**Background**
Duct, tank and drum shops roll stiffening beads, steps and flanges into round steel shells. In heavy sheet this is slow on hand-closed machines. They need a floor-standing powered beading machine with two profiled rolls that one person can run.

**Goals**
- Work mild steel up to 4 mm thick, on shells 200 to 800 mm across, 50 to 300 mm from the edge.
- Feed 5 to 7 m/min, in both directions.
- Press the rolls together with at least 13 kN and give 1,000 N m on both rolls together, as the heaviest roll sets ask.
- Open to 15 mm between the roll crests, and repeat bead depth within 0.5 mm.
- Line up one roll with the other by 2 mm each way, with the rolls fitted.
- Leave both hands free for the work while the rolls turn. The rolls stop when the operator lets go, and can be opened without power.
- Last 500,000 closings.

**Constraints**
- It takes the roll sets that customers own: bore 60 H7, two opposite keyways for 18 mm keys, 126 mm over the crests, 48 mm wide, with an 80 mm recess 12 mm deep for the nut.
- At most 2,000 x 700 x 1,450 mm without any separate controls, and 600 kg with oil. The work runs 850 to 1,100 mm above the floor. The operator's place changes with the work.
- Dusty workshop with loose scale; 400 V, three phases, 50 Hz; EN 60204-1.
- 60 machines a year, at a works cost of 12,000 euros or less.
- The maker builds sheet-metal machinery. Tooling for the whole machine may cost 4,000 euros, and two fitters assemble it.

**Design reasoning**

## What the roll sets and the shells fix

The rolls are 126 mm over the crests, so 13.3 rpm gives π × 0.126 × 13.3 = 5.3 m/min. A shell hangs over the lower roll. Everything that reaches into it must therefore stay within 126 mm, and an 800 mm shell needs free air below. So the rolls overhang the cabinet's left end, 512 mm out, with their lower crest 961 mm above the floor. An 800 mm shell then hangs about 160 mm clear of the floor.

I rate the rolls at 15 kN and their drive at 1,400 N m, which leaves 400 N m over the brief for the worst friction in the plain bushes. That sets the final gear pair: 17:34 teeth would give 630 × 2 = 1,260 N m and could fall 140 N m short, while 15:36 teeth give 630 × 2.4 = 1,512 N m from the same gearmotor.

## Closing the rolls without losing the gears

Both rolls must be driven, and one must move by 26 mm.

| Choice | Taken | Alternative | Why it loses |
|---|---|---|---|
| Roll movement | Upper shaft rocks about a rear pivot | Upper shaft slides up parallel | Its gear would move 26 mm too; module 6 teeth are only 13.5 mm deep |
| Closing force | Hydraulic ram | Hand screw | 28 kN on a 30 x 6 screw asks about 290 N on a 250 mm crank, with hands that hold the work |
| | | Air at 6 bar | 28 kN asks a 245 mm bore; the head is 150 mm wide |
| Final drive | 32 rpm gearmotor and a 15:36 spur pair | 13.3 rpm unit on the shaft | It must carry 2.4 times the torque, in a larger bought gearbox |
| Head | Welded plate box | Cast frame | Its large pattern would compete for 4,000 euros of tooling |

The pivot is 765 mm behind the rolls. The shaft gears sit just behind it, so their mid-face centres change only from 126.8 to 129.0 mm. Teeth with a small profile shift and extra backlash stay in mesh over that range. The pinion's 15 teeth are shifted too, so that the hob does not undercut them; the wheel's are shifted as much the other way, which keeps their centres at 153 mm.

## Force at the nose

The ram pushes 378 mm from the pivot. Disc springs 295 mm from the pivot lift the rocker, and resist with about 2.6 kN when it is down. For 13 kN the ram needs (13 × 765 + 2.6 × 295) / 378 = 28 kN. At 120 bar a 50 mm bore gives 23.6 kN, which is too little. A 60 mm bore gives 12 N/mm² × 2,827 mm² = 33.9 kN, or 15.8 kN at the rolls.

That force bends the arm of the head with 33.9 kN × 167 mm = 5.7 kN m at the column. Two 15 mm side plates, 150 mm high, see at most about 50 MPa, without counting the top plate or the throat's corner radius.

## Two shafts inside the shell's outline

The lower shaft runs in a horn 120 mm outside and 90 mm inside, which passes wherever the roll passes. A 60-series ball bearing for an 80 mm shaft is already 125 mm across. Bronze bushes fit, cost less, and suit 13 rpm. From the roll force alone, the upper front bush carries 15 × 757 / 389 = 29 kN, or 5.7 MPa on 80 x 64 mm. The upper shaft bends at 15 kN × 368 mm = 5.5 kN m, which is 110 MPa at 80 mm diameter, so both shafts are quenched and tempered 42CrMo4.

The drive wheel's teeth push with 13.8 kN, 145 mm behind the last bearing in the horn. Unsupported, that alone would bend the keyed 60 mm seat at about 110 MPa and tilt the wheel. The wheel's rear hub therefore runs in a third bush, in a bolted plate. The plate finds its place on the hub and is dowelled there, so the fitters need not measure a third bearing into line.

## Edge distance, alignment and depth

- A gauge plate slides 300 mm on two rods and stops the shell's edge 39 to 339 mm from the roll's middle.
- An eccentric with 4 mm of throw moves the lower shaft along by 4 × sin 40° = 2.6 mm each way. A clamp screw holds it.
- A knob on the rocker carries a cam, which opens a switch in the circuit of the "down" valve. The knob never bears the ram's force. One turn of 1.25 mm makes 3.7 mm at the roll, so setting is coarse.

## Hands near open rolls

The rolls cannot be covered where the shell goes in. Two sprung, hooded pedals with latches run them forward and back; releasing a pedal sets the motor's brake. Pedals, up and down keys and emergency stop stand on a separate post, which can be moved within the reach of its cable. That has 0.9 m free from the cabinet's left end, too little for the free end of a long shell, so a 3 m extension lead with the same plug and socket must be packed with the machine; it isn't in the model yet. To use it, the tie that holds the post's cable to the cabinet is cut, and the lead is tied there instead. A hood and an inner case cover the gears.

A check valve holds the closed ram. "Up", or a hand valve when power is off, lets the oil out and the springs open the rolls. The emergency stop cuts "up" too, and the hand valve is behind the right door, so freeing a caught hand stays open: that valve needs a knob outside.

## Pieces and how they are made

At 60 a year, sawn, laser-cut and folded stock needs no dedicated tools. The tooling money goes into one pattern with its core box, for the rocker.

| Pieces | Material | Process, and what it asks |
|---|---|---|
| Cabinet: 30 x 30 x 3 tube, 8 mm deck, 2 mm panels | S235, DC01 | Sawn, laser cut, welded, painted; dowel holes reamed after welding |
| Head and horn | S355 | Laser cut and sawn, welded, stress-relieved, then machined; the nose stays open so that a cutter reaches the guide faces, and a screwed plate shuts it |
| Rocker | GJL-300 | Sand cast round a core; draft, and stock on machined faces |
| Shafts | 42CrMo4 | Turned, keyseats milled, ground |
| Bushes, wear pads | CuSn12 | Turned or milled |
| Gears | 16MnCr5 | Hobbed, case-hardened, bores ground |
| Rolls | O1 | Turned, broached, hardened, bores ground |
| Cylinder; ram | S355; C45 | Welded and honed; turned, chromed and ground |
| Hood, gear case | DC01 | Laser cut, folded, powder coated |
| Valve manifold | 6061-T6 | Milled and drilled from a block |

Bought: the 2.2 kW brake gearmotor, 0.75 kW pump motor, gear pump, valves, hoses, disc springs, switchgear, pedals, seals and fasteners.

## Order of assembly

1. Weld and paint the cabinet; bolt on the finished head.
2. Slide the bushed rocker in from behind, fit the pivot bolts, and shut the nose.
3. Drop in ram, link and clevis as one; add cylinder, springs and depth knob.
4. Fit the hood's front, shafts, eccentric, gauge and gears.
5. Slide the rear bearing plate on, bolt it where the shaft turns freely, and dowel it. Set the gearmotor.
6. Fit the rolls, then the power pack, switchgear, doors, hood and control post.
7. Fill, bleed and test.

## Check against the brief

| Target | Verdict |
|---|---|
| 4 mm mild steel | To be tested; the supplied R6 bead leaves room for 4 mm in its R10.3 groove |
| Shells 200 to 800 mm | Met: the 120 mm horn fits inside, and 800 mm hangs 160 mm clear |
| 50 to 300 mm from the edge | Met: 39 to 339 mm |
| 5 to 7 m/min, both ways | Met: 5.3 m/min |
| 13 kN | Met by calculation: 15.8 kN before seal friction |
| 1,000 N m | Not shown yet: 630 × 36 / 15 = 1,512 N m at the lower shaft. At full roll force friction in the plain bushes may take 200 to 400 N m of it, which leaves 1,110 to 1,310 N m, and the teeth lose about 50 N m more; the worst case, 1,060 N m, clears by 6% on an estimate. Measure the friction before release; if it is higher, a larger gearmotor is needed |
| 15 mm open | Met: 16.6 mm |
| Depth within 0.5 mm | To be tested; it depends on how fast the valve shuts. At full flow the roll closes at 27 mm/s, where 0.5 mm takes 19 ms, so the throttle's setting has to be worked out |
| 2 mm alignment each way | Met: 2.6 mm |
| Hands free, stop on release | Met while rolling, but lowering the roll takes one hand on a key; stopping distance to be tested |
| Opens without power | Met by springs and hand valve: about 0.4 kN m of lift when open, against 0.2 kN m of weight; to be proved on the first machine |
| 500,000 closings | To be tested; the springs are estimated at a million; fatigue of shafts, link pins and head welds has to be calculated before release |
| Customers' roll sets | Met: 60 mm seat, two 18 mm keys, 76 x 11 mm nut |
| Size | Met: 1,736 x 570 x 1,280 mm |
| 600 kg with oil | Met by estimate: 530 kg and 10 kg of oil |
| Work at 850 to 1,100 mm | Met: 961 mm |
| Operator's place changes | Missed as drawn for a 1,500 mm shell; the brief gives no length, so the buyer must be asked. With the gauge right out, such a shell ends 1.97 m from the cabinet. A post 0.3 m beyond it, with the cable led 0.5 m out and back round an 800 mm shell, asks 2.3 + 1.0 = 3.3 m; the cable gives 0.9 m, and 0.9 + 3 = 3.9 m once the extension lead is added. Both sides of the shell are nearer |
| 400 V supply | Met: both motors and the transformer take it |
| EN 60204-1 | To be tested |
| Dust and scale | To be tested; the horn has a lip seal and the switchgear bay a sealed door, but the upper shaft's front bush has only its grease and needs a seal |
| 60 a year, two fitters, 4,000 euros of tooling | Volume and tooling shape the processes; hours and tooling still to be costed |
| 12,000 euros | To be costed before release; plain bushes, the smaller gearmotor and a single casting serve it |

Trade-offs, and what they leave open:
- Under 15 kN the rolls spring apart by an estimated 2.3 to 2.9 mm, so depth is set on a trial piece. A fifth more force still costs about 0.5 mm, so the spread between sheets must be known.
- The loaded shaft's slope uses about 0.11 of the front bush's 0.12 mm of play. Tolerances can use up the rest, so this fit must be recalculated with them.
- With the rolls closed, the shaft gears' contact ratio falls to about 1.2.
- The 15-tooth pinion loads the gearmotor's shaft with 14.9 kN at rated torque, where 17 teeth would give 13.1 kN, so its reinforced bearings must be ordered for 15 kN. Starts and jams load them more, so their maker must be asked whether that is enough.
- The plain bearings need weekly grease, and spent gear grease is scooped out yearly.

design.py (build123d, millimetres) builds the pieces and their assembly, and ends with product, the parts list, where each made piece names the folder of its shop programs. Its other words: bodies: what moves as one, the first standing still; joins: how the copies of a body hold; joints: a tree, each at 0 in the pose drawn; stops: copies that meet at the end of a range; loops: pins that close a linkage; couples: gears, screws, belts and cables; followers: pushed along until they touch; rolls: how it runs on the floor; springs: their two ends; order: each copy with the way it comes from, and how far; show: about six seconds of the product at work; yearly: how many are made in a year; spec: the ratings, loads, sizes and flows of such a product; drives: what moves each axis; tools: tool points with their payload; harnesses: wires and cables with their ends, holds and runs, cut to length; fills: oil, gas, sand, potting or vacuum in a vessel, not drawn. Part 1 of 7:

FILE: design.py
"""Hydraulic beading and swaging machine for mild steel to 4 mm."""

import math

from build123d import *


# Cabinet: x = 0 is its left end, y = 0 the plane of the shafts
BASE_L, BASE_W = 1200, 460
FOOT_L, FOOT_W, FOOT_T = 570, 100, 8
ANCHOR_D, ANCHOR_SPAN = 18, 520
TUBE, TUBE_WALL, TUBE_R = 30, 3, 4
MULLION_W, MULLION_X = 40, 443
Z_DECK, DECK_T = 555, 8
SHEET, SHEET_R, FLOOR_T = 2, 2, 3
Y_FACE, Y_FRAME = BASE_W / 2, BASE_W / 2 - SHEET
Y_TUBE, Y_INNER = Y_FRAME - TUBE / 2, Y_FRAME - TUBE
Z_SILL, Z_FRAME = FOOT_T + TUBE, Z_DECK - DECK_T
Z_LINTEL = Z_FRAME - TUBE
BAY_H, Z_BAY = Z_LINTEL - Z_SILL, (Z_LINTEL + Z_SILL) / 2
LEFT_BAY, RIGHT_BAY = (TUBE, MULLION_X - MULLION_W / 2), (MULLION_X + MULLION_W / 2, BASE_L - TUBE)
X_STOOL_RAIL = 730  # carries the deck under the gearmotor
HEAD_BAR_W, HEAD_BAR_T = 40, 20  # tapped bars under the deck
KERB_X = 455  # the raised kerb that carries the hood starts here
Z_KERB = Z_DECK + TUBE
STRIP_H, STRIP_T, STRIP_THREAD = 20, 6, 5
VENT_L, VENT_W, VENT_PITCH = 80, 6, 16
HOSE_HOLE, HOSE_HOLE_D = (500, 168), 30

# Doors
DOOR_GAP, DOOR_DEPTH, CORNER_GAP = 2, 20, 0.3
LEFT_SWING, RIGHT_SWING = 168.5, 205.4  # the hinges have no stop: the doors swing back against the cabinet
HINGE_D, HINGE_HALF, HINGE_PIN, HINGE_OFF = 12, 31, 7, 7
Z_HINGES = (96, 448)
LOCK_INSET, LOCK_D, LOCK_FLATS, LOCK_GRIP, LOCK_CAM, LOCK_CAM_T = 55, 22, 20, SHEET + TUBE, 66, 4
DOOR_KNOB_Z = 459
DOOR_STOP_L, DOOR_STOP_W, DOOR_STOP_Z = 60, 16, 200
SEAL_LIP, FOAM_W, FOAM_T, FOAM_SQUEEZE = 12, 10, 6, 2  # round the switchgear's door
DEVICE_HOLE = 22.5  # IEC 60947-5-1 devices of 22
BUTTON_PITCH, BUTTON_Z, ISOLATOR_Z = 80, 444, 274
ISOLATOR_PLATE = 65

# Hood
Z_TOP, Z_CREASE = 1117, 995
HOOD_X, HOOD_R, HOOD_STEP_X, HOOD_STEP_R, BULKHEAD_T = 282, 4, 449, 8, 3
HOOD_SCREW_UP, HOOD_SCREW_HOLE = 9, 6
HOOD_SCREWS = [(371, Z_DECK + HOOD_SCREW_UP)] + [(576 + 262 * k, Z_KERB + HOOD_SCREW_UP) for k in range(3)]
HANDLE_X, HANDLE_Z, HANDLE_L, HANDLE_PITCH = 691, 933, 133, 112
HANDLE_W, HANDLE_H, HANDLE_BAR = 24, 36, 12
X_AIR_OUTLET, AIR_OUTLET = 700, (3, 10)  # slots in the far side let the gearmotor's cooling air out

# Head
Z_LOW, SHAFT_GAP = 898, 128
Z_UP = Z_LOW + SHAFT_GAP
HEAD_W, SIDE_T, TOP_T, NOSE_T = 150, 15, 20, 5
Y_SIDE, HEAD_GAP = HEAD_W / 2, HEAD_W - 2 * SIDE_T
X_NOSE, X_COLUMN, X_BACK = -193, 42, HOOD_X
REBATE_DEPTH, REBATE_LIP, NOSE_PLAY = 10, 2.5, 0.3  # the nose plate and its screws lie in a rebate of each side plate
X_REBATE, Y_NOSE_SCREW, Z_NOSE_SCREWS, NOSE_TAP_L = X_NOSE + REBATE_DEPTH, 66, (980, 1042, 1104), 13
Z_ARM, THROAT_R = 967, 100  # 4 mm work on the lower roll passes under the arm
HEAD_FOOT_W, HEAD_FOOT_T = 280, 15
Z_COLUMN = Z_DECK + HEAD_FOOT_T
HEAD_BOLT_X, HEAD_BOLT_Y = (20, 245), 118
HEAD_BOLTS = [(x, s * HEAD_BOLT_Y) for x in HEAD_BOLT_X for s in (-1, 1)]
HEAD_DOWEL, HEAD_DOWELS = (12, 20), [(80, -30), (205, 30)]  # inside the column
GUSSET_X, GUSSET_W, GUSSET_H, GUSSET_T = 46, 62, 105, 10
HORN_D, X_HORN, SADDLE_DROP, X_HORN_NIPPLE = HEAD_GAP, -212, 30, -54
X_EYE, EYE_TURN, EYE_THREAD = 248, 35, 20
HORN_NIPPLE_SEAT = (10, 5)
Z_BULKHEAD_SCREWS, BULKHEAD_TAP_L = (610, 790, 1102), 12
BRIDGE_H = 68  # over the horn's axis
WAY_L, WAY_H, WAY_T, X_WAY, Z_WAY = 26, 108, 4, -166, Z_UP  # the rocker's nose runs between two ways
PIVOT_FACE_L, PIVOT_FACE_H, PIVOT_FACE_DEPTH = 56, 56, 1  # milled inside each side plate
WAY_GAP, PIVOT_GAP = HEAD_GAP - 2 * WAY_T, HEAD_GAP + 2 * PIVOT_FACE_DEPTH

# Shafts, bearings and rolls
SHAFT_D, FRONT_JOURNAL, REAR_JOURNAL, GEAR_SEAT = 85, 80, 70, 60
FRONT_SEAT, REAR_SEAT, FRONT_BUSH_L, REAR_BUSH_L = 90, 80, 64, 70
SEAL_SEAT, SEAL_W = 100, 10  # DIN 3760 in the mouth of the horn
GREASE_HOLE, GREASE_GROOVE, GREASE_WAY, GREASE_DEPTH, NIPPLE_THREAD = 4, 6, 4, 1, 6
RUN, SLIP, PRESS, END_PLAY, RELIEF_L = 0.06, 0.03, 0.08, 0.5, 3
JOURNAL_PLAY = 0.12  # a shaft slopes by 1.7 in 1000 in its front bush under the full roll force
X_ROLL, ROLL_D, ROLL_W, ROLL_BODY = -512, 126, 48, 106
BEAD_R, RIDGE_R, RIDGE_OFF = 6, 5, 14.5  # the groove between the ridges takes the bead with 4 mm of sheet round it
ROLL_SEAT, SEAT_R, ROLL_THREAD, ROLL_PITCH = 60, 2.5, 45, 1.5  # keyed shaft 60
ROLL_NUT_D, ROLL_NUT_T, ROLL_RECESS_D, ROLL_RECESS_L = 76, 11, 80, 12
SPACER_L, SPANNER_HOLE = 55, (7, 7)
X_TIP = X_ROLL - ROLL_W / 2
X_SEAT = X_ROLL + ROLL_W / 2 + SPACER_L
X_SHOULDER, X_LAND, LAND_W, COLLAR_D = -216, -229, 1.5, 88
END_THREAD, END_TAP_L = 16, 30
ROLL_KEY = GEAR_KEY = (18, 11, 45)  # DIN 6885 AB: width, height, length
WHEEL_KEY, KEY_TURNS = (18, 11, 160), (0, 180)  # DIN 6885 A; each hub on a roll shaft has two keys
KEY_DEPTHS = {12: (5, 3.3), 18: (7, 4.4)}  # by width: in the shaft, in the hub
KEYWAY_R, KEY_CHAMFER, KEY_PLAY = 0.5, 0.6, 0.2
X_THREAD_END = X_TIP + ROLL_RECESS_L + 1
X_ROLL_KEY = X_TIP + ROLL_RECESS_L + KEY_PLAY + ROLL_KEY[2] / 2  # the roll nut shuts the keys in

# Rocker: origin on the pivot
X_PIVOT, TILT = 253, 0.55
X_ROCKER, X_ROCKER_END = -176, 280
ROCKER_W, ROCKER_UP, ROCKER_DOWN, ROCKER_CHAMFER, SIDE_PLAY = 116, 58, 56.5, 12, 0.1
X_NOSE_BLOCK, X_PIVOT_BLOCK, BARREL_D, CAST_R, CAST_DRAFT = 14, 195, 104, 4, 1.2  # the draft is that of a half
ROCKER_CHIN = 6  # a bevel under the nose clears the work's edge at the full throat
ROCKER_BORE, X_ROCKER_STEP, X_SHAFT_STEP = 84, X_ROCKER_END - REAR_BUSH_L - 5, 90
FRONT_FLANGE, REAR_FLANGE = (100, 4), (95, 10)
PAD_L, PAD_H, PAD_T, PAD_INSET, PAD_SINK, PAD_TAP_L = 20, 88, 5, 1, 0.6, 13
PAD_SCREWS, PAD_POCKETS, PAD_POCKET_L, Y_PAD = (-35, 35), (-11, 11), 14, WAY_GAP / 2 - SIDE_PLAY - PAD_T
X_PAD, X_PAD_SEAT, Z_ROCKER_NIPPLE = X_ROCKER + PAD_INSET + PAD_L / 2, X_WAY + WAY_L / 2 + 7, 20
PIVOT_PIN, PIVOT_PIN_L, PIVOT_AF, PIVOT_HEAD, PIVOT_RELIEF = 30, 17, 36, 14, (29, 1.5)
PIVOT_SCREW, PIVOT_DIMPLE, DIMPLE_FLOOR = (6, 12), 7, 13.5
PIVOT_PRESS, SEAT_GIVE = 0.05, 0.01  # a seat gives so much; the rest of a press fit closes the bush's bore
PIVOT_SEAT, PIVOT_BUSH_L, PIVOT_FLANGE, PIVOT_NIPPLE = 36, 15, (46, (PIVOT_GAP - ROCKER_W) / 2 - SIDE_PLAY), (10, 9, 1)
X_SPRING, SPRING_ROD, SPRING_ROD_L, SPRING_HEAD, SPRING_RELIEF = -42, 16, 94, (24, 9), (15, 2)
SPRING_STUD, SPRING_STUD_L, SPRING_WASHER = 12, 16, (16.2, 32, 3)
SPRING_HOLE, CUP_BORE, CUP_DEPTH, CUP_T, CUP_FLANGE, CUP_EYE = 41, 36, 22, 3, 46, 21  # the spring seat is a cup that hangs in the top plate
DISC_D, DISC_BORE, DISC_T, DISC_H, DISCS = 31.5, 16.3, 1.5, 2.4, 40  # DIN 2093; each disc works between 0.3 and 0.6 of its cone's height
DEPTH_AT, DEPTH_THREAD, DEPTH_PITCH, DEPTH_TRAVEL = (-8, 42), 12, 1.25, 4.5
DEPTH_KNOB_D, DEPTH_KNOB_H, DEPTH_STEM, DEPTH_STEM_D, DEPTH_ENGAGED = 32, 31, 65, 14, 11
DEPTH_RECESS, Z_DEPTH_SEAT, DEPTH_HOLE, DEPTH_NECK = 36, ROCKER_UP - 10, 24, 24
CAM_D, CAM_START, CAM_END, CAM_SLOPE = 20, 29.5, 43, 30  # on the knob's stem; backed off, it stops the ram as the empty rolls meet
Z_TRIP, TRIP_THREAD, TRIP_PITCH, TRIP_PLUNGER, TRIP_TRAVEL = 1090, 12, 1, 8, (-1.5, 4)  # the depth switch opens after 1.5
TRIP_NECK, TRIP_BODY, TRIP_OUTLET = 6, (40, 16, 30), (36, 0, 21)
FLUTES, FLUTE_D, FLUTE_OFF, FLUTE_L, DEPTH_THREAD_L = 8, 8, 18, 28, DEPTH_ENGAGED + DEPTH_TRAVEL
DEPTH_TAP_L, Z_PLUG, PLUG_L, PLUG_THREAD = DEPTH_THREAD_L + 1.5, Z_DEPTH_SEAT - 6, 2.5, 6
LEAD_IN, LEAD_IN_L = 0.7, 1.5  # the chamfer by which a bush is pressed in

# Gears and gearmotor
MODULE, BACKLASH, GEAR_W, TOOTH_CHAMFER = 6, 0.2, 50, 2
GEAR_TEETH, WHEEL_TEETH, PINION_TEETH = 21, 36, 15
PINION_SHIFT = 0.12  # keeps the pinion's teeth from being undercut; the wheel's are shifted as much the other way
GEAR_SHIFT, GEAR_BACKLASH = 0.1, 0.4  # the shaft gears mesh from 126.3 apart, with the rolls open, to 129
X_GEAR = X_ROCKER_END + REAR_FLANGE[1] + END_PLAY
WHEEL_SPACER_L, WHEEL_HUB_L, WHEEL_HUB_D, PINION_W = 25, 45, 95, 62
WEB_RING, WEB_T, WEB_R, WEB_HOLES, WEB_HOLE_D = (104, 164), 22, 3, 6, 20
X_WHEEL = X_GEAR + GEAR_W + WHEEL_SPACER_L
X_WHEEL_END = X_WHEEL + WHEEL_HUB_L + GEAR_W
TAIL_JOURNAL, TAIL_JOURNAL_L, TAIL_SEAT, TAIL_T = 90, 33, 100, 20  # the wheel's rear hub runs in an outboard bush
WHEEL_L = WHEEL_HUB_L + GEAR_W + TAIL_JOURNAL_L
END_WASHER_D, END_WASHER_T = 76, 10
MOTOR_SHAFT, MOTOR_SHAFT_L, MOTOR_KEY = 40, 80, (12, 8, 70)
PINION_HUB_D, PINION_L, PINION_SHRINK = 70, MOTOR_SHAFT_L + 1, 0.03
X_MOTOR, MOTOR_HEIGHT, MOTOR_FOOT_T = 468, 140, 30
Z_MOTOR = Z_LOW - MODULE * (WHEEL_TEETH + PINION_TEETH) / 2
MOTOR_BOLTS = [(45 + 185 * k, s * 85) for k in (0, 1) for s in (-1, 1)]
MOTOR_FOOT_X, MOTOR_FOOT_W, SHIM_W, SHIM_T = (15, 260), 230, 60, 1.5
MOTOR_DOWEL, MOTOR_DOWELS = (10, 40), [(80, -104), (195, 104)]
MOTOR_BOSS, MOTOR_BOSS_L, CASE_SEAL_D = 110, 25, 134
BOX_DEPTH, BOX_WALL, BOX_LID_T, BOX_SCREW_IN, BOARD_W, GLAND_DROP, GLAND_TAP_L = 40, 4, 4, 7, 16, 22, 9  # terminal boxes
STOOL_X, STOOL_L, STOOL_W, STOOL_T, STOOL_R, STOOL_HOLE = 2, 272, 290, 8, 10, 19
Z_STOOL = Z_MOTOR - MOTOR_HEIGHT - SHIM_T
ROLL_RPM, ROLL_TORQUE = 13.3, 1400
X_TAIL = X_MOTOR + MOTOR_BOSS_L - FOAM_T + FOAM_SQUEEZE - TAIL_T  # the bearing plate's front
PLATE_HEAD_W, PLATE_HEAD_R, PLATE_FOOT_W, Z_PLATE_FOOT, Z_PLATE_NECK = 150, 60, 310, (640, 750), 845
PINION_HOLE = MOTOR_BOSS + 8
PLATE_BOLT_Y, Z_PLATE_BOLTS, PLATE_BOLT_HOLE, PLATE_DOWEL = 130, (665, 725), 19, (12, 35)
PEDESTAL_W, PEDESTAL_STEP, PEDESTAL_MOUTH, PEDESTAL_DIP, Z_PEDESTAL_DIP = 360, 630, 210, 100, 666
X_CASE, Z_CASE = HOOD_X + BULKHEAD_T, 890
CASE_L, Z_PAN_FRONT, PAN_SCREW_HOLE = X_TAIL - SHEET - X_CASE, 780, 7
PAN_SCREWS = [(s * y, Z_MOTOR - drop) for y, drop in ((50, 46), (70, 0)) for s in (-1, 1)]
CASE_W, CASE_H, CASE_SHOULDER, CASE_TOP = 252, 214, 90, 90
CASE_BAR_L, CASE_BAR_W, CASE_SCREWS, CASE_SCREW_UP = 172, 40, (30, 160), 10
GREASE_PIPE, GREASE_PIPE_BORE, GREASE_PIPE_R, GREASE_PIPE_TAP_L, NOZZLE_GAP = 10, 5, 20, 8, 3
X_GREASE = HOOD_X - 20  # three nipples stand out of the hood front, behind the head
GEAR_GREASE_AT, WHEEL_GREASE_AT, TAIL_GREASE_AT = (105, 850), (105, 800), (165, 860)
TAIL_PIPE_PITCH, TAIL_PIPE_IN, TAIL_PIPE_TAP_L = 1, 8, 10

# Shift of the lower shaft
X_LEVER, Z_LEVER, THROW, LEVER_SWING, LEVER_LEAN = 244, 890, 4, 40, 34
SLEEVE_L, SLEEVE_FLAT = 85, 39
BLOCK_W, BLOCK_PLAY, BLOCK_ENDS, BLOCK_R = 24, 0.12, (-14, 18), FRONT_SEAT / 2 - 0.6
X_SLEEVE = X_GEAR - END_PLAY / 2 - SLEEVE_L
ECCENTRIC_D, ECCENTRIC_PIN, GUIDE_PIN, LEVER_STOP_Z = 24, 14, 10, 13
CLAMP_Z, CLAMP_THREAD, CLAMP_L, CLAMP_PAD = 28, 10, 12, (7, 1.5)  # under the housing
GUIDE_HEAD, GUIDE_THREAD, GUIDE_THREAD_L, GUIDE_TAP_L, STOP_SEAT = (19, 8), 12, 24, 8, 12
HOUSING_W, HOUSING_UP, HOUSING_T, HOUSING_BOSS, HOUSING_H = 50, 38, 10, 44, 40
HOUSING_SPIGOT, HOUSING_SPIGOT_L, FRICTION_T, FRICTION_DISC = 36, 25, 0.7, (25.5, 39.6)
HOUSING_SCREWS = [(-17, 30), (17, 30)]
HUB_D, HUB_END, LEVER_OUT, LEVER_D, LEVER_L, LEVER_SEAT = 30, 125, 108, 16, 132, 12
LEVER_THREAD, LEVER_THREAD_L, LEVER_TAP_L = 12, 14, 17

# Gauge
GAUGE_W, GAUGE_T, Z_GAUGE, Z_GAUGE_TOP, X_GAUGE, GAUGE_TRAVEL = 400, 12, 705, 996, -161, 300
Z_GAUGE_NOTCH = 959  # under the rocker's nose at its lowest
GAUGE_HOLE, GAUGE_HOLE_D = (0, -69, 0), 7
GAUGE_SCREW_SEAT = (20, 6)  # roomy, so that the rods settle to their brackets before they are tightened
ROD_D, Y_ROD, Z_ROD, ROD_STOP_D = 18, 95, 950, 25
ROD_BUSH_D, ROD_BUSH_L = 20, 20
ROD_TAPS = [(10, 21), (8, 17)]  # thread and depth at the gauge and at the stop
BRACKET_W, BRACKET_HALF, BRACKET_T, BRACKET_H, BRACKET_BLOCK, BRACKET_SLOPE = 56, 71, 18, 38, 24, 9
BRACKET_CUT, BRACKET_SCREW_X, BRACKET_SCREW_Z, BRACKET_SEAT, BRACKET_SEAT_D = 35, 13.5, 53, 7.5, 18
X_BRACKETS = (X_GAUGE + BRACKET_W / 2, X_COLUMN + BRACKET_W / 2)
ROD_L = X_BRACKETS[1] + BRACKET_W / 2 + GAUGE_TRAVEL - X_GAUGE
ROD_GUARD_D, ROD_GUARD_WALL, ROD_GUARD_L = 33.7, 2.6, 110
STAR_D, STAR_THREAD, STAR_SCREW_L = 54, 10, 16

# Cylinder
X_RAM, CYLINDER_D, CYLINDER_BORE, Z_CAP, CAP_T = -125, 75, 60, 1270, 10
FLANGE_W, FLANGE_T, FLANGE_PITCH = 112, 15, 94
RAM_D, RAM_ROD_L, PISTON_L, RAM_UP, BAR = 45, 57, 45, 3.6, 120
CLOSING = (SHAFT_GAP - (ROLL_D + ROLL_BODY) / 2) / (X_PIVOT - X_ROLL + RIDGE_OFF)  # the rocker's slope when the empty rolls meet
RAM_DOWN = round((X_PIVOT - X_RAM) * (math.sin(math.radians(TILT)) + CLOSING), 2)
RAM_TO_GLAND = 11  # past RAM_DOWN by the spring of shafts and head under the full roll force
SEAL_GROOVE, RING_GROOVE = (50, 8, 30), (57, 10, 8)  # root, width, height on the piston
GLAND_COLLAR, GLAND_PILOT, GLAND_RELIEF, RAM_HOLE, GLAND_VENT, VENT_FLOOR = 8, 4, (56, 6), 64, 4, 27.5
CAP_SPIGOT_L, BLEED_AT, BLEED_THREAD, BLEED_PITCH = 3, (0, 22), 8, 1
CAP_WELD, CAP_BEVEL = 6, 3.5  # depth and half width of the groove for the cap's weld
PIN_D, PIN_L, LINK_L, LINK_W, LINK_T, CLEVIS_D, CLEVIS_SINK, CLEVIS_PIN = 16, 40, 40, 28, 22, 50, 6, 15
FORK_W, PIN_PRESS, PIN_LAND, PIN_RAMP = LINK_T + 0.4, 0.04, 8, 0.5
LINK_EYE, LINK_BUSH_L = 18, 20  # wrapped bush ISO 3547, in an H7 eye and on an f7 pin
CLEVIS_DOWEL, CLEVIS_DOWEL_Y, CLEVIS_DOWEL_OUT, CLEVIS_DOWEL_HOLE = (6, 12), 18, 5, (6.5, 5.5)
Z_PORT, PORT_SWING, PORT_DIP = 1255, 19, 31
PORT_L, PORT_NECK, PORT_SPIGOT, PORT_SPIGOT_L = 20, 11, 10, 3  # the neck is longer, for its weld
PIPE_D, PIPE_BORE, PIPE_R, PIPE_SUNK = 8, 5, 20, 7
UNION_THREAD, UNION_PITCH, UNION_NUT_L = 14, 1.5, 15  # DIN 2353, 8 L
UNION_AT, UNION_OUT, UNION_IN = (150, 1010), 20, 18

# Power pack: origin under the middle of the tank
PACK_AT = (810, 10, Z_SILL - TUBE_R)
TANK_L, TANK_W, TANK_H, TANK_T, TANK_LEG, TANK_FOOT = 400, 240, 200, 3, 15, 38
RIM_W, RIM_T, GASKET_T, LID_T = 20, 8, 2, 8
X_BAFFLE, BAFFLE_H, BAFFLE_DRAIN, BAFFLE_NOTCH = -30, 115, 20, (30, 68)  # the pump's hose lies in the notch
Z_LID = TANK_H + RIM_T + GASKET_T + LID_T
LID_SCREWS = [(x * (TANK_L + RIM_W) / 2, y * (TANK_W + RIM_W) / 2) for x in (-1, 0, 1) for y in (-1, 0, 1) if x or y]
TANK_BOLTS = [(x * (TANK_L / 2 + 24), y * 85) for x in (-1, 1) for y in (-1, 1)]
TANK_SOCKETS, BREATHER_AT, SOCKET_D, SOCKET_L, SOCKET_SPIGOT = [(-100, 150), (-100, 42)], (-15, -88), 30, 15, 26
G14, G38, G12, G18, UNF34 = 13.16, 16.66, 20.96, 9.73, 19.05  # ISO 228 threads, and that of a size 08 cartridge
PIPE_PITCH, PORT_TAP_L = {G18: 0.907, G14: 1.337, G38: 1.337, G12: 1.814, UNF34: 1.588}, {G18: 9, G14: 13, UNF34: 14.5}
X_PUMP, BELL_L, BELL_T, BELL_D = 85, 87, 12, 140
B5_FLANGE, B5_SPIGOT, B5_CIRCLE, B5_T = 200, 130, 165, 10  # IEC 80 B5
PUMP_OFF, PUMP_W, PUMP_L, PUMP_PORT = 10, 68, 80, 40
COUPLING_SCREWS = [(19, -22), (12, -64)]  # shaft, height under the motor's flange
PUMP_SCREWS = [(s * 26.2, y) for s in (-1, 1) for y in (-26.2, 45.7)]  # group 1 pump
MANIFOLD_L, MANIFOLD_W, MANIFOLD_H, Z_GALLERY, Z_OUTLET, SIDE_PORT = 130, 80, 60, 26, 44, 14.5
X_RETURN, Y_DRAIN = MANIFOLD_L / 2 - SIDE_PORT, MANIFOLD_W / 2 - SIDE_PORT  # these drillings are the cartridges' side ports
X_GAUGE_PORT, X_DUMP, X_SHOCK, DRAIN_HOLE = -12, -48, -36, 10
OIL_WAY, RETURN_WAY, GAUGE_WAY, OVERRUN, CAVITY_STEPS, PORT_HOLE = 6, 8, 4, 3, [(17.5, 18), (12.7, 30)], 28
SEAL_RECESS, NOSE_LEAD = (20.6, 2.5, 15), (2.5, 20)  # size 08 cavity: mouth, depth and slope of the SAE J1926 recess; length and slope of the lead-in
CARTRIDGE_RING, CARTRIDGE_NECK, CARTRIDGE_THREAD_L, CARTRIDGE_L = (16.36, 2.21), (16.6, 3), 12, 28
NOSE_GROOVE, Z_NOSE_RING = (9.8, 2.4), -24.5
NG6_PORTS = {"P": (0, -10.4), "T": (0, 10.4), "A": (-8.8, 0), "B": (8.7, 0)}  # ISO 4401-03
NG6_BOLTS = [(-21.5, 15.5), (19, 16.25), (19, -16.25), (-21.5, -15.5)]
NG6_TAP_L, O_RING, O_RING_SEAT = 11, (9.25, 1.78), (12.8, 1.35)
MANIFOLD_AT = (-130, PUMP_OFF - NG6_PORTS["P"][1])
MANIFOLD_SCREWS = [(-57, 31), (57, 31), (22, -31)]
FILTER_AT, FILTER_D, FILTER_H, FILTER_BOWL, FILTER_BORE, FILTER_DROP, FILTER_TAIL = (X_RETURN, -100), 52, 50, 44, 38, 70, 150
FILTER_INLET, FILTER_THREAD, FILTER_THREAD_L, FILTER_EAR, FILTER_EAR_T, FILTER_PITCH = 32, 42, 10, 16, 8, 72
FILTER_FLANGE, FILTER_HOLE = 60, FILTER_BOWL + 2
SANDWICH_H, VALVE_GRIP, HOSE_D, HOSE_R = 40, 22, 12, 76  # EN 857 1SC hose bends to 75
STUD_HEX, LONG_HEX, FERRULE_L = 7, 19, 17  # the long hexagon stands out under the lid, for the spanner

# Switchgear in the left bay
PANEL_W, PANEL_H, X_PANEL, Z_PANEL, Y_PANEL = 356, 410, sum(LEFT_BAY) / 2, 303, 60
PANEL_SCREWS = [(x * 167, z) for x in (-1, 1) for z in (-193, 130)]
PANEL_BAR_W, PANEL_BAR_T = 20, 6
RAIL_L, RAIL_W, RAIL_H, RAIL_ROWS, RAIL_SCREW = 276, 35, 7.5, (113, -36, -163), 132  # EN 60715
DUCT_L, DUCT_W, DUCT_H, DUCT_PITCH, DUCT_SLOT, DUCT_ROWS, DUCT_SCREW = 278, 30, 60, 18, 12, (190, 36, -108), 120
DUCT_WALL, DUCT_BARB = 1.5, 0.5
ROW_X, RISER_X, COLUMN_PITCH, WIRE_UP = -11, 143, 54, 28
COLUMNS = [ROW_X + k * COLUMN_PITCH for k in range(-2, 3)]
RISER_L, RISER_Z = DUCT_ROWS[0] - DUCT_ROWS[2] + DUCT_W, (DUCT_ROWS[0] + DUCT_ROWS[2]) / 2
TRANSFORMER_SCREWS = [(x * 36, z * 33) for x in (-1, 1) for z in (-1, 1)]
TERMINAL_W, TIE_MOUNT_H, EARTH_AT, LUG_L, LUG_T, LUG_BARREL = 5.2, 6, (145, -160), 16, 0.8, 4
FRAME_EARTH_AT, INTERLOCK_PIN, INTERLOCK_PIN_L, INTERLOCK_UP = (20, 105), 6, 4, 50
MOTOR_CABLE_AT, TRIP_CABLE_AT, MAINS_AT = (520, -170), (150, 170), (X_PANEL + COLUMNS[0], 62)
PARTITION_GLANDS, Z_GLANDS = [(-25, 12), (-55, 12), (-100, 16), (-150, 16)], 70  # y and thread: two valves, pump, gearmotor
SOCKET_Y, SOCKET_X, Z_SHELF, SHELF_L, SHELF_W, SHELF_T = -93, -24, 134, 66, 100, 3
CONNECTOR_L, CONNECTOR_W, SOCKET_H, PLUG_H, SOCKET_NIPPLE_Z = 93, 43, 44, 67, 22
SOCKET_SCREWS, LATCH_STUD, LATCH_STUD_Z = [(-30, -35), (-30, 35)], 5, 7

# Control stand: origin under the front of the pedal guard
STAND_AT, STAND_TURN = (-154, -699, 0), 33.5
STAND_W, STAND_FRONT, STAND_BACK, STAND_T = 200, -12, 215, 8
TAIL_W, TAIL_BACK = 60, 350  # the plate runs on behind the post, against a blow on the emergency stop
POST_W, POST_WALL, POST_Y, Z_CONSOLE = 40, 2, 140, 636
HOOK_D, HOOK_WALL, HOOK_L, HOOK_Z, HOOK_CAP = 25, 2, 84, 532, (27, 20, 3)
GUARD_L, GUARD_W, GUARD_H, GUARD_TOP, GUARD_SHOULDER, GUARD_KNEE, GUARD_OPENING = 80, 270, 125, 170, (116, 110), 62, 58
CONSOLE_W, CONSOLE_L, CONSOLE_FRONT, CONSOLE_BACK, CONSOLE_Y = 156, 150, 48, 90, 70
CONSOLE_SLOPE = math.degrees(math.atan2(CONSOLE_BACK - CONSOLE_FRONT, CONSOLE_L))
FASCIA_W, FASCIA_L, FASCIA_T, CONSOLE_WINDOW = 132, 128, 1.5, (118, 104, 15)
FASCIA_SCREWS = [(x * 59, y * 57) for x in (-1, 1) for y in (-1, 1)]
STOP_AT, LAMP_AT, TWIN_AT = (-32, -27), (16, 28), (40, -24)
TWIN_W, TWIN_L, TWIN_H, TWIN_RIM, TWIN_BAR, TWIN_TRAVEL = 30, 54, 12, 2.5, 8, 3
PEDAL_W, PEDAL_X, PEDAL_PIVOT, PEDAL_SWING, LATCH_W, PEDAL_LATCH_Y = 86, 47, (94, 44), 7, 20, -76
SWITCH_SCREWS, SWITCH_BOSS, SWITCH_BOX_L, SWITCH_BOX_W = [(-70, 50), (70, 50)], (12, 14), 76, 60
SWITCH_WIRES_Y, Z_SWITCH_WIRES, SWITCH_WIRES_D = POST_Y - 7, 31, 14  # from the switch's box into the post

TIE_BORE, TIE_W, KEY_RING_R, KEY_RING_WIRE, KEY_EYE_R, KEY_EYE_WIRE, KEYS_X = 29.5, 3.6, 11, 0.75, 4.5, 1.2, 710
KEY_ANGLES = [(-70, 0), (8, 22)]  # round the ring, out of its plane

# ISO fasteners by thread: pitch, clearance hole, across flats, hexagon head, nut, cap head, socket
PITCH = {3: 0.5, 4: 0.7, 5: 0.8, 6: 1, 8: 1.25, 10: 1.5, 12: 1.75, 16: 2, 20: 2.5, 24: 3}
CLEAR = {3: 3.4, 4: 4.5, 5: 5.5, 6: 6.6, 8: 9, 10: 11, 12: 13.5, 16: 17.5}
FLATS = {4: 7, 5: 8, 6: 10, 8: 13, 10: 16, 12: 18, 16: 24}
HEX_HEAD = {6: 4, 8: 5.3, 10: 6.4, 12: 7.5, 16: 10}
NUT_H = {4: 3.2, 5: 4.7, 6: 5.2, 8: 6.8, 10: 8.4, 16: 14.8}
CAP_HEAD = {4: 7, 5: 8.5, 6: 10, 8: 13, 10: 16}
HEX_KEY = {4: 3, 5: 4, 6: 5, 8: 6, 10: 8}
BUTTON_HEAD = {4: (7.6, 2.2), 5: (9.5, 2.75), 6: (10.5, 3.3), 8: (14, 4.4), 10: (17.5, 5.5)}
SUNK_HEAD = {size: round(2.24 * size, 1) for size in (5, 6)}
CLINCH, CLINCH_SHANK = {4: (5.4, 7.9, 2), 6: (8.7, 11, 4.1)}, 1.9  # self-clinching nuts: hole, body, height
WASHER, TOOTHED, SMALL_TOOTHED = (17, 30, 3), (6.4, 11, 0.7), (4.3, 8, 0.5)  # ISO 7089 M16, DIN 6798 M6 and M4

RISING, HANGING = (Align.CENTER, Align.CENTER, Align.MIN), (Align.CENTER, Align.CENTER, Align.MAX)
SIDES = (-1, 1)
PX, NX, PY, NY, PZ, NZ = (1, 0, 0), (-1, 0, 0), (0, 1, 0), (0, -1, 0), (0, 0, 1), (0, 0, -1)


def aim(at, way, x=None):
    """The place at a point whose z axis points the given way."""
    return Location(Plane(origin=at, x_dir=x or (PZ if abs(way[0]) > 0.9 else PX), z_dir=way))


def spot(place, *at):
    """Where a point of a placed piece lies."""
    return tuple((place * Pos(*at)).position)


def heading(place, way):
    """Where a direction of a placed piece points."""
    return tuple(Vector(spot(place, *way)) - place.position)


def outline(points, plane=Plane.XY):
    """A closed outline through (u, v) or (u, v, corner radius)."""
    with BuildSketch(plane) as sketch:
        with BuildLine():
            Polyline(*[p[:2] for p in points], close=True)
        make_face()
        for u, v, radius in (p for p in points if len(p) == 3):
            fillet(sketch.vertices().sort_by_distance((u, v, 0))[0], radius)
    return sketch.sketch


def turned(points):
    """Half the section of a round piece, through (diameter, z) or (diameter, z, corner radius)."""
    return outline([(p[0] / 2, *p[1:]) for p in points], Plane.XZ)


def ring(bore, outside, length, edge=0.5):
    """Half the section of a plain ring with broken edges."""
    e = 2 * edge
    return turned([(bore + e, 0), (outside - e, 0), (outside, edge), (outside, length - edge), (outside - e, length), (bore + e, length), (bore, length - edge), (bore, edge)])


def relief(thread, pitch):
    """The groove between a shoulder on z = 0 and the thread under it."""
    return [(thread - 1.5 * pitch, 0), (thread - 1.5 * pitch, -RELIEF_L), (thread, -RELIEF_L)]


def folded(points, thickness, radius, plane):
    """The section of a folded sheet whose outer face runs anticlockwise through the points."""
    with BuildSketch(plane) as sketch:
        with BuildLine():
            FilletPolyline(*points, radius=radius + thickness)
            offset(amount=thickness, side=Side.LEFT)
        make_face()
    return sketch.sketch


def hollow_section(width, height, wall=TUBE_WALL):
    with BuildSketch() as sketch:
        RectangleRounded(width, height, TUBE_R)
        RectangleRounded(width - 2 * wall, height - 2 * wall, TUBE_R - wall, mode=Mode.SUBTRACT)
    return sketch.sketch


def hexagon(flats, start, height):
    """A hexagon about z with chamfered corners."""
    corners = flats / math.cos(math.pi / 6)
    edge = (corners - flats) * 0.4
    with BuildPart() as part:
        with BuildSketch(Plane.XY.offset(start)):
            RegularPolygon(corners / 2, 6)
        extrude(amount=height)
        revolve(turned([(0, start), (flats - 0.2, start), (corners + 0.2, start + edge), (corners + 0.2, start + height - edge), (flats - 0.2, start + height), (0, start + height)]), mode=Mode.INTERSECT)
    return part.part


def drill(places, way, diameter, depth):
    """Holes in the piece that is being built."""
    with Locations(*[aim(at, way) for at in places]):
        Cylinder(diameter / 2, depth, align=RISING, mode=Mode.SUBTRACT)


def tap(places, way, thread, depth, pitch=None):
    """Blind tapped holes; the core hole runs three pitches deeper."""
    pitch = pitch or PITCH[thread]
    drill(places, way, thread, depth)
    drill(places, way, thread - pitch, depth + 3 * pitch)


def boss(places, way, diameter, height):
    """Round bosses on the piece that is being built."""
    with Locations(*[aim(at, way) for at in places]):
        Cylinder(diameter / 2, height, align=RISING)


def block(xs, ys, zs, mode=Mode.ADD):
    """A block between two values of each of x, y and z."""
    with Locations((sum(xs) / 2, sum(ys) / 2, sum(zs) / 2)):
        Box(abs(xs[1] - xs[0]), abs(ys[1] - ys[0]), abs(zs[1] - zs[0]), mode=mode)


def holes(places, diameter):
    """Round holes in the sketch that is being drawn."""
    with Locations(*places):
        Circle(diameter / 2, mode=Mode.SUBTRACT)


def bent_line(corners, radius):
    """The centre line of a pipe or hose: straights between the corners, joined by bends of one radius."""
    corners, edges = [Vector(p) for p in corners], []
    start = corners[0]
    for before, corner, after in zip(corners, corners[1:], corners[2:]):
        back, on = (before - corner).normalized(), (after - corner).normalized()
        half = math.radians(back.get_angle(on)) / 2
        reach, middle = radius / math.tan(half), corner + (back + on).normalized() * radius * (1 / math.sin(half) - 1)
        edges += [Edge.make_line(start, corner + back * reach), Edge.make_three_point_arc(corner + back * reach, middle, corner + on * reach)]
        start = corner + on * reach
    return Wire([*edges, Edge.make_line(start, corners[-1])])


def pipe_section(line, outside, bore):
    with BuildSketch(Plane(origin=line @ 0, z_dir=line % 0)) as sketch:
        Circle(outside / 2)
        Circle(bore / 2, mode=Mode.SUBTRACT)
    return sketch.sketch


def gear_outline(teeth, plane, shift, backlash):
    """Hobbed 20 degree involute teeth with their root fillets; one tooth stands on +x."""
    angle, pitch_r, corner = math.radians(20), MODULE * teeth / 2, 0.25 * MODULE
    base_r, tip_r, sunk = pitch_r * math.cos(angle), pitch_r + (1 + shift) * MODULE, (1.25 - shift) * MODULE - corner
    half_gap = math.pi * MODULE / 4 + backlash / 2 - shift * MODULE * math.tan(angle)
    hob_flat = half_gap - sunk * math.tan(angle) - corner / math.cos(angle)
    flank = []  # radius, angle from the middle of the gap
    for normal in map(math.radians, (90, 65, 45, 32, 25)):
        across, out = sunk / math.tan(normal) + corner * math.cos(normal), pitch_r - sunk - corner * math.sin(normal)
        flank.append((math.hypot(across, out), math.atan2(across, out) - (sunk / math.tan(normal) - hob_flat) / pitch_r))
    first = max(base_r, flank[-1][0]) + 0.15 * MODULE
    for r in (first + (tip_r - first) * k / 5 for k in range(6)):
        roll = math.acos(base_r / r)
        flank.append((r, half_gap / pitch_r + math.tan(roll) - roll - math.tan(angle) + angle))
    step = 2 * math.pi / teeth

    def polar(r, a):
        return r * math.cos(a), r * math.sin(a)

    with BuildSketch(plane) as sketch:
        with BuildLine():
            for gap in (step * (k + 0.5) for k in range(teeth)):
                falling, rising = ([polar(r, gap + side * a) for r, a in flank] for side in (-1, 1))
                Spline(*falling[::-1])
                ThreePointArc(falling[0], polar(flank[0][0], gap), rising[0])
                Spline(*rising)
                ThreePointArc(rising[-1], polar(tip_r, gap + step / 2), polar(tip_r, gap + step - flank[-1][1]))
        make_face()
    return sketch.sketch


def keyseat(diameter, key, middle, turns=KEY_TURNS, run_out=0):
    """Round-ended keyseats in the shaft that is being built, the first on +x; they may run out toward -z (-1) or +z (1)."""
    width, height, length = key
    for turn in turns:
        with BuildSketch(Plane(Rot(0, 0, turn) * aim((diameter / 2 - KEY_DEPTHS[width][0], 0, middle + run_out * width / 2), PX))) as slot:
            SlotOverall(length + abs(run_out) * width, width)
        extrude(slot.sketch, amount=height, mode=Mode.SUBTRACT)


def keyed_bore(diameter, width, start, end, turns=KEY_TURNS, mouth=1):
    """A bore with keyways, the first on +x, in the hub that is being built; 'mouth' is the chamfer at its end."""
    revolve(turned([(0, start), (diameter + 2, start), (diameter, start + 1), (diameter, end - mouth), (diameter + 2 * mouth, end), (0, end)]), mode=Mode.SUBTRACT)
    with BuildSketch(Plane.XY.offset(start)) as keyways:
        with Locations(*[Rot(0, 0, turn) for turn in turns]):
            RectangleRounded(diameter / 2 + KEY_DEPTHS[width][1], width, KEYWAY_R, align=(Align.MIN, Align.CENTER))
    extrude(keyways.sketch, amount=end - start, mode=Mode.SUBTRACT)


def grease_groove(diameter, middle):
    """A groove round a bore or a seat of the bearing that is being built."""
    revolve(turned([(diameter + 2 * a * GREASE_DEPTH, middle + b * GREASE_GROOVE / 2) for a, b in ((-1, -1), (1, -1), (1, 1), (-1, 1))]), mode=Mode.SUBTRACT)


def grease_way(bore, start, end):
    """A groove along the +x side of the bore of the bearing that is being built."""
    block((0, bore / 2 + GREASE_DEPTH), (-GREASE_WAY / 2, GREASE_WAY / 2), (start, end), Mode.SUBTRACT)


# Places that several pieces share
ROCKER = Pos(X_PIVOT, 0, Z_UP) * Rot(0, TILT, 0)
LOWER = aim((0, 0, Z_LOW), PX)  # z along the shaft is the machine's x; keys point up
UPPER = ROCKER * aim((-X_PIVOT, 0, 0), PX)
MOTOR = Pos(X_MOTOR, 0, Z_MOTOR)
PINION = MOTOR * aim((0, 0, 0), NX, NZ)
SHIFTER = aim((X_LEVER, -Y_SIDE, Z_LEVER), NY)
CLEVIS = ROCKER * Pos(X_RAM - X_PIVOT, 0, ROCKER_UP)
LOW_PIN = spot(CLEVIS, 0, 0, CLEVIS_PIN)
LINK_LEAN = math.asin((X_RAM - LOW_PIN[0]) / LINK_L)
Z_RAM = LOW_PIN[2] + LINK_L * math.cos(LINK_LEAN)
RAM = Pos(X_RAM, 0, Z_RAM)
Z_TUBE = Z_TOP + GLAND_COLLAR
PORT = Pos(X_RAM, 0, Z_PORT) * Rot(0, 0, PORT_SWING) * Pos(CYLINDER_D / 2, 0, 0) * Rot(0, 90 + PORT_DIP, 0)
UNION = aim((X_BACK, *UNION_AT), NX)
SPRING_AXIS = ROCKER * Pos(X_SPRING - X_PIVOT, 0, 0)
Z_STACK = (Z_TOP - CUP_DEPTH - spot(SPRING_AXIS, DISC_D / 2, 0, 0)[2]) / math.cos(math.radians(TILT))
STACK_L = ROCKER_UP + SPRING_ROD_L - SPRING_WASHER[2] - Z_STACK
DEPTH_KNOB = ROCKER * Pos(DEPTH_AT[0] - X_PIVOT, DEPTH_AT[1], Z_DEPTH_SEAT - DEPTH_ENGAGED)
TRIP = aim((DEPTH_AT[0], Y_SIDE, Z_TRIP), PY)
PACK = Pos(*PACK_AT)
PUMP_AXIS = PACK * Pos(X_PUMP, 0, Z_LID + GASKET_T + BELL_T)
PUMP = PUMP_AXIS * Pos(0, 0, -BELL_L)
MANIFOLD = PACK * Pos(*MANIFOLD_AT, Z_LID + GASKET_T)
PANEL = aim((X_PANEL, Y_PANEL, Z_PANEL), NY)
LEFT_DOOR, RIGHT_DOOR = (aim((sum(bay) / 2, -Y_FACE, Z_BAY), NY) for bay in (LEFT_BAY, RIGHT_BAY))
SOCKET = Pos(SOCKET_X, SOCKET_Y, Z_SHELF)
STAND = Pos(*STAND_AT) * Rot(0, 0, STAND_TURN)
CONSOLE = STAND * Pos(0, CONSOLE_Y, Z_CONSOLE)
CONSOLE_TOP = Pos(0, CONSOLE_L / 2, (CONSOLE_FRONT + CONSOLE_BACK) / 2) * Rot(CONSOLE_SLOPE, 0, 0)
FASCIA = CONSOLE * CONSOLE_TOP * Pos(0, 0, FASCIA_T)
GEARMOTOR_BOX, PUMP_BOX = (Pos(390, 0, 150), 140, 120), (aim((0, -122, 95), NY, NZ), 90, 90)
SWITCH_BOX = (Pos((POST_W + SWITCH_BOX_L) / 2, POST_Y + (SWITCH_BOX_W - POST_W) / 2, Z_SWITCH_WIRES + GLAND_DROP) * Rot(0, 0, 180), SWITCH_BOX_L, SWITCH_BOX_W)


# ---------------------------------------------------------------- cabinet


def span(bay):
    return bay[1] - bay[0]


def frame_tube(length, width=TUBE, mitres=()):
    """A frame tube along z; an end named in mitres (0, 1) is cut at 45 degrees, short on its +x side."""
    with BuildPart() as part:
        extrude(hollow_section(width, TUBE), amount=length)
        for end in mitres:
            z, way = end * length, 1 - 2 * end
            extrude(outline([(-TUBE / 2, z), (TUBE / 2, z), (TUBE / 2, z + way * TUBE)], Plane.XZ), amount=TUBE, both=True, mode=Mode.SUBTRACT)
    return part.part


def make_corner_post():
    return frame_tube(Z_FRAME - FOOT_T)


def make_mullion():
    return frame_tube(BAY_H, MULLION_W)


def make_long_rail():
    return frame_tube(BASE_L - 2 * TUBE)


def make_cross_rail():
    return frame_tube(2 * Y_INNER)


def make_side_kerb():
    return frame_tube(BASE_L - KERB_X, mitres=(0,))


def make_end_kerb():
    return frame_tube(2 * Y_FRAME, mitres=(0, 1))


def make_foot():
    with BuildPart() as part:
        with BuildSketch():
            RectangleRounded(FOOT_W, FOOT_L, 8)
            holes([(0, -ANCHOR_SPAN / 2), (0, ANCHOR_SPAN / 2)], ANCHOR_D)
        extrude(amount=FOOT_T)
    return part.part


def make_head_bar():
    with BuildPart() as part:
        Box(HEAD_BAR_W, 2 * Y_INNER, HEAD_BAR_T, align=RISING)
        drill([(0, s * HEAD_BOLT_Y, 0) for s in (-1, 1)], PZ, 16, HEAD_BAR_T)
    return part.part


def make_deck():
    with BuildPart() as part:
        with BuildSketch():
            with Locations((BASE_L / 2, 0)):
                RectangleRounded(BASE_L, 2 * Y_FRAME, TUBE_R)
            holes(HEAD_BOLTS, CLEAR[16])
            holes(HEAD_DOWELS, HEAD_DOWEL[0])
            holes([HOSE_HOLE], HOSE_HOLE_D)
            holes([MOTOR_CABLE_AT], 16)
            holes([TRIP_CABLE_AT], 12)
        extrude(amount=DECK_T)
    return part.part


def vents(columns, rows, mode=Mode.SUBTRACT):
    """Air slots in the sketch that is being drawn."""
    with GridLocations(VENT_L + 20, VENT_PITCH, columns, rows):
        SlotOverall(VENT_L, VENT_W, mode=mode)


def make_left_end_panel():
    """Origin on the sill; the stand's socket enters through it."""
    with BuildPart() as part:
        with BuildSketch():
            Rectangle(2 * Y_INNER, Z_FRAME - HEAD_BAR_T - Z_SILL, align=(Align.CENTER, Align.MIN))
            holes([(SOCKET_Y, Z_SHELF + SOCKET_NIPPLE_Z - Z_SILL)], 20.5)
        extrude(amount=SHEET)
    return part.part


def make_right_end_panel():
    with BuildPart() as part:
        with BuildSketch():
            Rectangle(2 * Y_INNER, BAY_H)
            vents(3, 8)
        extrude(amount=SHEET)
    return part.part


def make_partition():
    with BuildPart() as part:
        with BuildSketch():
            Rectangle(2 * Y_INNER, BAY_H)
            for y, size in PARTITION_GLANDS:
                holes([(y, Z_GLANDS - Z_BAY)], size + 0.5)
        extrude(amount=SHEET)
    return part.part

def cabinet_side():
    """The sheet over a long side of the frame; it steps up to the kerb, where the hood is cut back."""
    step = HOOD_STEP_X + 0.5
    return outline([(0, FOOT_T), (BASE_L, FOOT_T), (BASE_L, Z_KERB), (step, Z_KERB, HOOD_STEP_R), (step, Z_DECK, 0.5), (0, Z_DECK, SHEET_R)])


def make_front_panel():
    with BuildPart() as part:
        with BuildSketch():
            add(cabinet_side())
            for bay in (LEFT_BAY, RIGHT_BAY):
                with Locations((sum(bay) / 2, Z_BAY)):
                    RectangleRounded(span(bay), BAY_H, SHEET_R, mode=Mode.SUBTRACT)
        extrude(amount=SHEET)
    return part.part


def make_back_panel():
    """It has the mains cable's gland, and air slots over the power pack."""
    with BuildPart() as part:
        with BuildSketch():
            add(cabinet_side())
            holes([MAINS_AT], 20.5)
            with Locations((sum(RIGHT_BAY) / 2, Z_BAY + 130)):
                vents(5, 6)
        extrude(amount=SHEET)
    return part.part


LEFT_FLOOR, RIGHT_FLOOR = (TUBE, MULLION_X - TUBE / 2), (MULLION_X + TUBE / 2, BASE_L - TUBE)
Z_FLOOR = Z_SILL - TUBE_R - FLOOR_T


def make_left_floor():
    with BuildPart() as part:
        Box(span(LEFT_FLOOR), 2 * Y_INNER, FLOOR_T, align=RISING)
    return part.part


def make_right_floor():
    with BuildPart() as part:
        with BuildSketch():
            Rectangle(span(RIGHT_FLOOR), 2 * Y_INNER)
            holes([(PACK_AT[0] + x - sum(RIGHT_FLOOR) / 2, PACK_AT[1] + y) for x, y in TANK_BOLTS], 10.5)
        extrude(amount=FLOOR_T)
    return part.part


STOOL_CORNERS = [(STOOL_W / 2, Z_DECK - Z_STOOL), (STOOL_W / 2, 0), (-STOOL_W / 2, 0), (-STOOL_W / 2, Z_DECK - Z_STOOL)]


def make_motor_stool():
    """Origin under the gearmotor's shaft shoulder, on the stool's top face."""
    with BuildPart() as part:
        extrude(folded(STOOL_CORNERS, STOOL_T, STOOL_R, Plane.YZ.offset(STOOL_X)), amount=STOOL_L, dir=PX)
        drill([(*at, 0) for at in MOTOR_BOLTS], NZ, STOOL_HOLE, STOOL_T)
        drill([(*at, 0) for at in MOTOR_DOWELS], NZ, MOTOR_DOWEL[0], STOOL_T)
    return part.part


LONG_STRIP, SHORT_STRIP = (KERB_X + 20, BASE_L - 20), (HOOD_SCREWS[0][0] - 40, HOOD_SCREWS[0][0] + 40)


def hood_strip(ends, screws):
    with BuildPart() as part:
        Box(span(ends), STRIP_T, STRIP_H, align=RISING)
        drill([(x - sum(ends) / 2, -STRIP_T / 2, HOOD_SCREW_UP) for x, _ in screws], PY, STRIP_THREAD, STRIP_T)
    return part.part


def make_long_hood_strip():
    return hood_strip(LONG_STRIP, HOOD_SCREWS[1:])


def make_short_hood_strip():
    return hood_strip(SHORT_STRIP, HOOD_SCREWS[:1])


def make_door_stop():
    with BuildPart() as part:
        Box(DOOR_STOP_W, STRIP_T, DOOR_STOP_L, align=(Align.MIN, Align.MIN, Align.CENTER))
    return part.part


def bay_frame(inset, width, thickness):
    """A flat frame, that far inside the left bay's opening."""
    with BuildPart() as part:
        with BuildSketch():
            Rectangle(span(LEFT_BAY) - 2 * inset, BAY_H - 2 * inset)
            RectangleRounded(span(LEFT_BAY) - 2 * (inset + width), BAY_H - 2 * (inset + width), SHEET_R, mode=Mode.SUBTRACT)
        extrude(amount=thickness)
    return part.part


def make_seal_frame():
    return bay_frame(0, SEAL_LIP, SHEET)


def make_door_seal():
    """The edges of the left door's flanges press into it."""
    return bay_frame((SEAL_LIP - FOAM_W) / 2, FOAM_W, FOAM_T)


PANEL_BAR = (TUBE_R + SHEET, MULLION_X - SHEET / 2)


def make_panel_bar():
    with BuildPart() as part:
        Box(span(PANEL_BAR), PANEL_BAR_W, PANEL_BAR_T, align=HANGING)
        drill([(X_PANEL + x - sum(PANEL_BAR) / 2, 0, 0) for x, _ in PANEL_SCREWS[::2]], NZ, 6, PANEL_BAR_T)
    return part.part


def make_socket_shelf():
    """Origin under the middle of the socket."""
    with BuildPart() as part:
        with BuildSketch():
            with Locations((TUBE_R - SOCKET_X - SHELF_L / 2, 0)):
                Rectangle(SHELF_L, SHELF_W)
            holes(SOCKET_SCREWS, 5)
        extrude(amount=-SHELF_T)
    return part.part


# ---------------------------------------------------------------- doors


def lock_x(bay):
    """The lock's distance from the middle of its door."""
    return LOCK_INSET - span(bay) / 2


def door_halves(bay):
    return span(bay) / 2 - DOOR_GAP, BAY_H / 2 - DOOR_GAP


def door_corners(half):
    return [(half, -DOOR_DEPTH), (half, 0), (-half, 0), (-half, -DOOR_DEPTH)]


def lock_hole(bay):
    with BuildSketch() as sketch:
        with Locations((lock_x(bay), 0)):
            Circle(LOCK_D / 2 + 0.25)
            Rectangle(LOCK_FLATS + 0.2, LOCK_FLATS + 0.2, mode=Mode.INTERSECT)
    return sketch.sketch


def door_pan(bay):
    """A door with four return flanges, whose corners are welded shut, and the lock's hole; its face lies on z = 0."""
    (w, h), bend = door_halves(bay), SHEET + SHEET_R
    with BuildPart() as part:
        for plane, half, length in ((Plane.XZ, w, h - bend), (Plane.YZ, h, w - bend)):
            extrude(folded(door_corners(half), SHEET, SHEET_R, plane), amount=length, both=True)
            for s in SIDES:
                flange = outline([(s * half, -DOOR_DEPTH), (s * half, -bend), (s * (half - SHEET), -bend), (s * (half - SHEET), -DOOR_DEPTH)], plane)
                extrude(flange, amount=length + SHEET_R - CORNER_GAP, both=True)
        extrude(lock_hole(bay), amount=-SHEET, mode=Mode.SUBTRACT)
    return part.part


BUTTONS = [(k * BUTTON_PITCH, BUTTON_Z - Z_BAY) for k in (-1, 0, 1)]
ISOLATOR_AT, DOOR_EARTH_AT = (0, ISOLATOR_Z - Z_BAY), (70, -130)


def make_left_door():
    with BuildPart() as part:
        add(door_pan(LEFT_BAY))
        drill([(*at, 0) for at in [*BUTTONS, ISOLATOR_AT]], NZ, DEVICE_HOLE, SHEET)
    return part.part


def make_right_door():
    with BuildPart() as part:
        add(door_pan(RIGHT_BAY))
        drill([(lock_x(RIGHT_BAY), DOOR_KNOB_Z - Z_BAY, 0)], NZ, CLEAR[6], SHEET)
    return part.part


def hinge_half(side):
    """One half of a weld-on hinge: a barrel whose tail lies on the frame (side 1) or on the door (-1)."""
    with BuildPart() as part:
        with BuildSketch():
            Circle(HINGE_D / 2)
            add(outline([(0, 0), (side * 5, -3), (side * 10, HINGE_OFF - 1), (side * 10, HINGE_OFF), (side * 2, HINGE_OFF)][::side]))
        extrude(amount=-side * HINGE_HALF, dir=PZ)
    return part.part


def make_hinge_pin():
    with BuildPart() as part:
        add(hinge_half(1))
        revolve(turned([(0, 0), (HINGE_PIN - 0.1, 0), (HINGE_PIN - 0.1, 19), (HINGE_PIN - 2, 20), (0, 20)]))
    return part.part
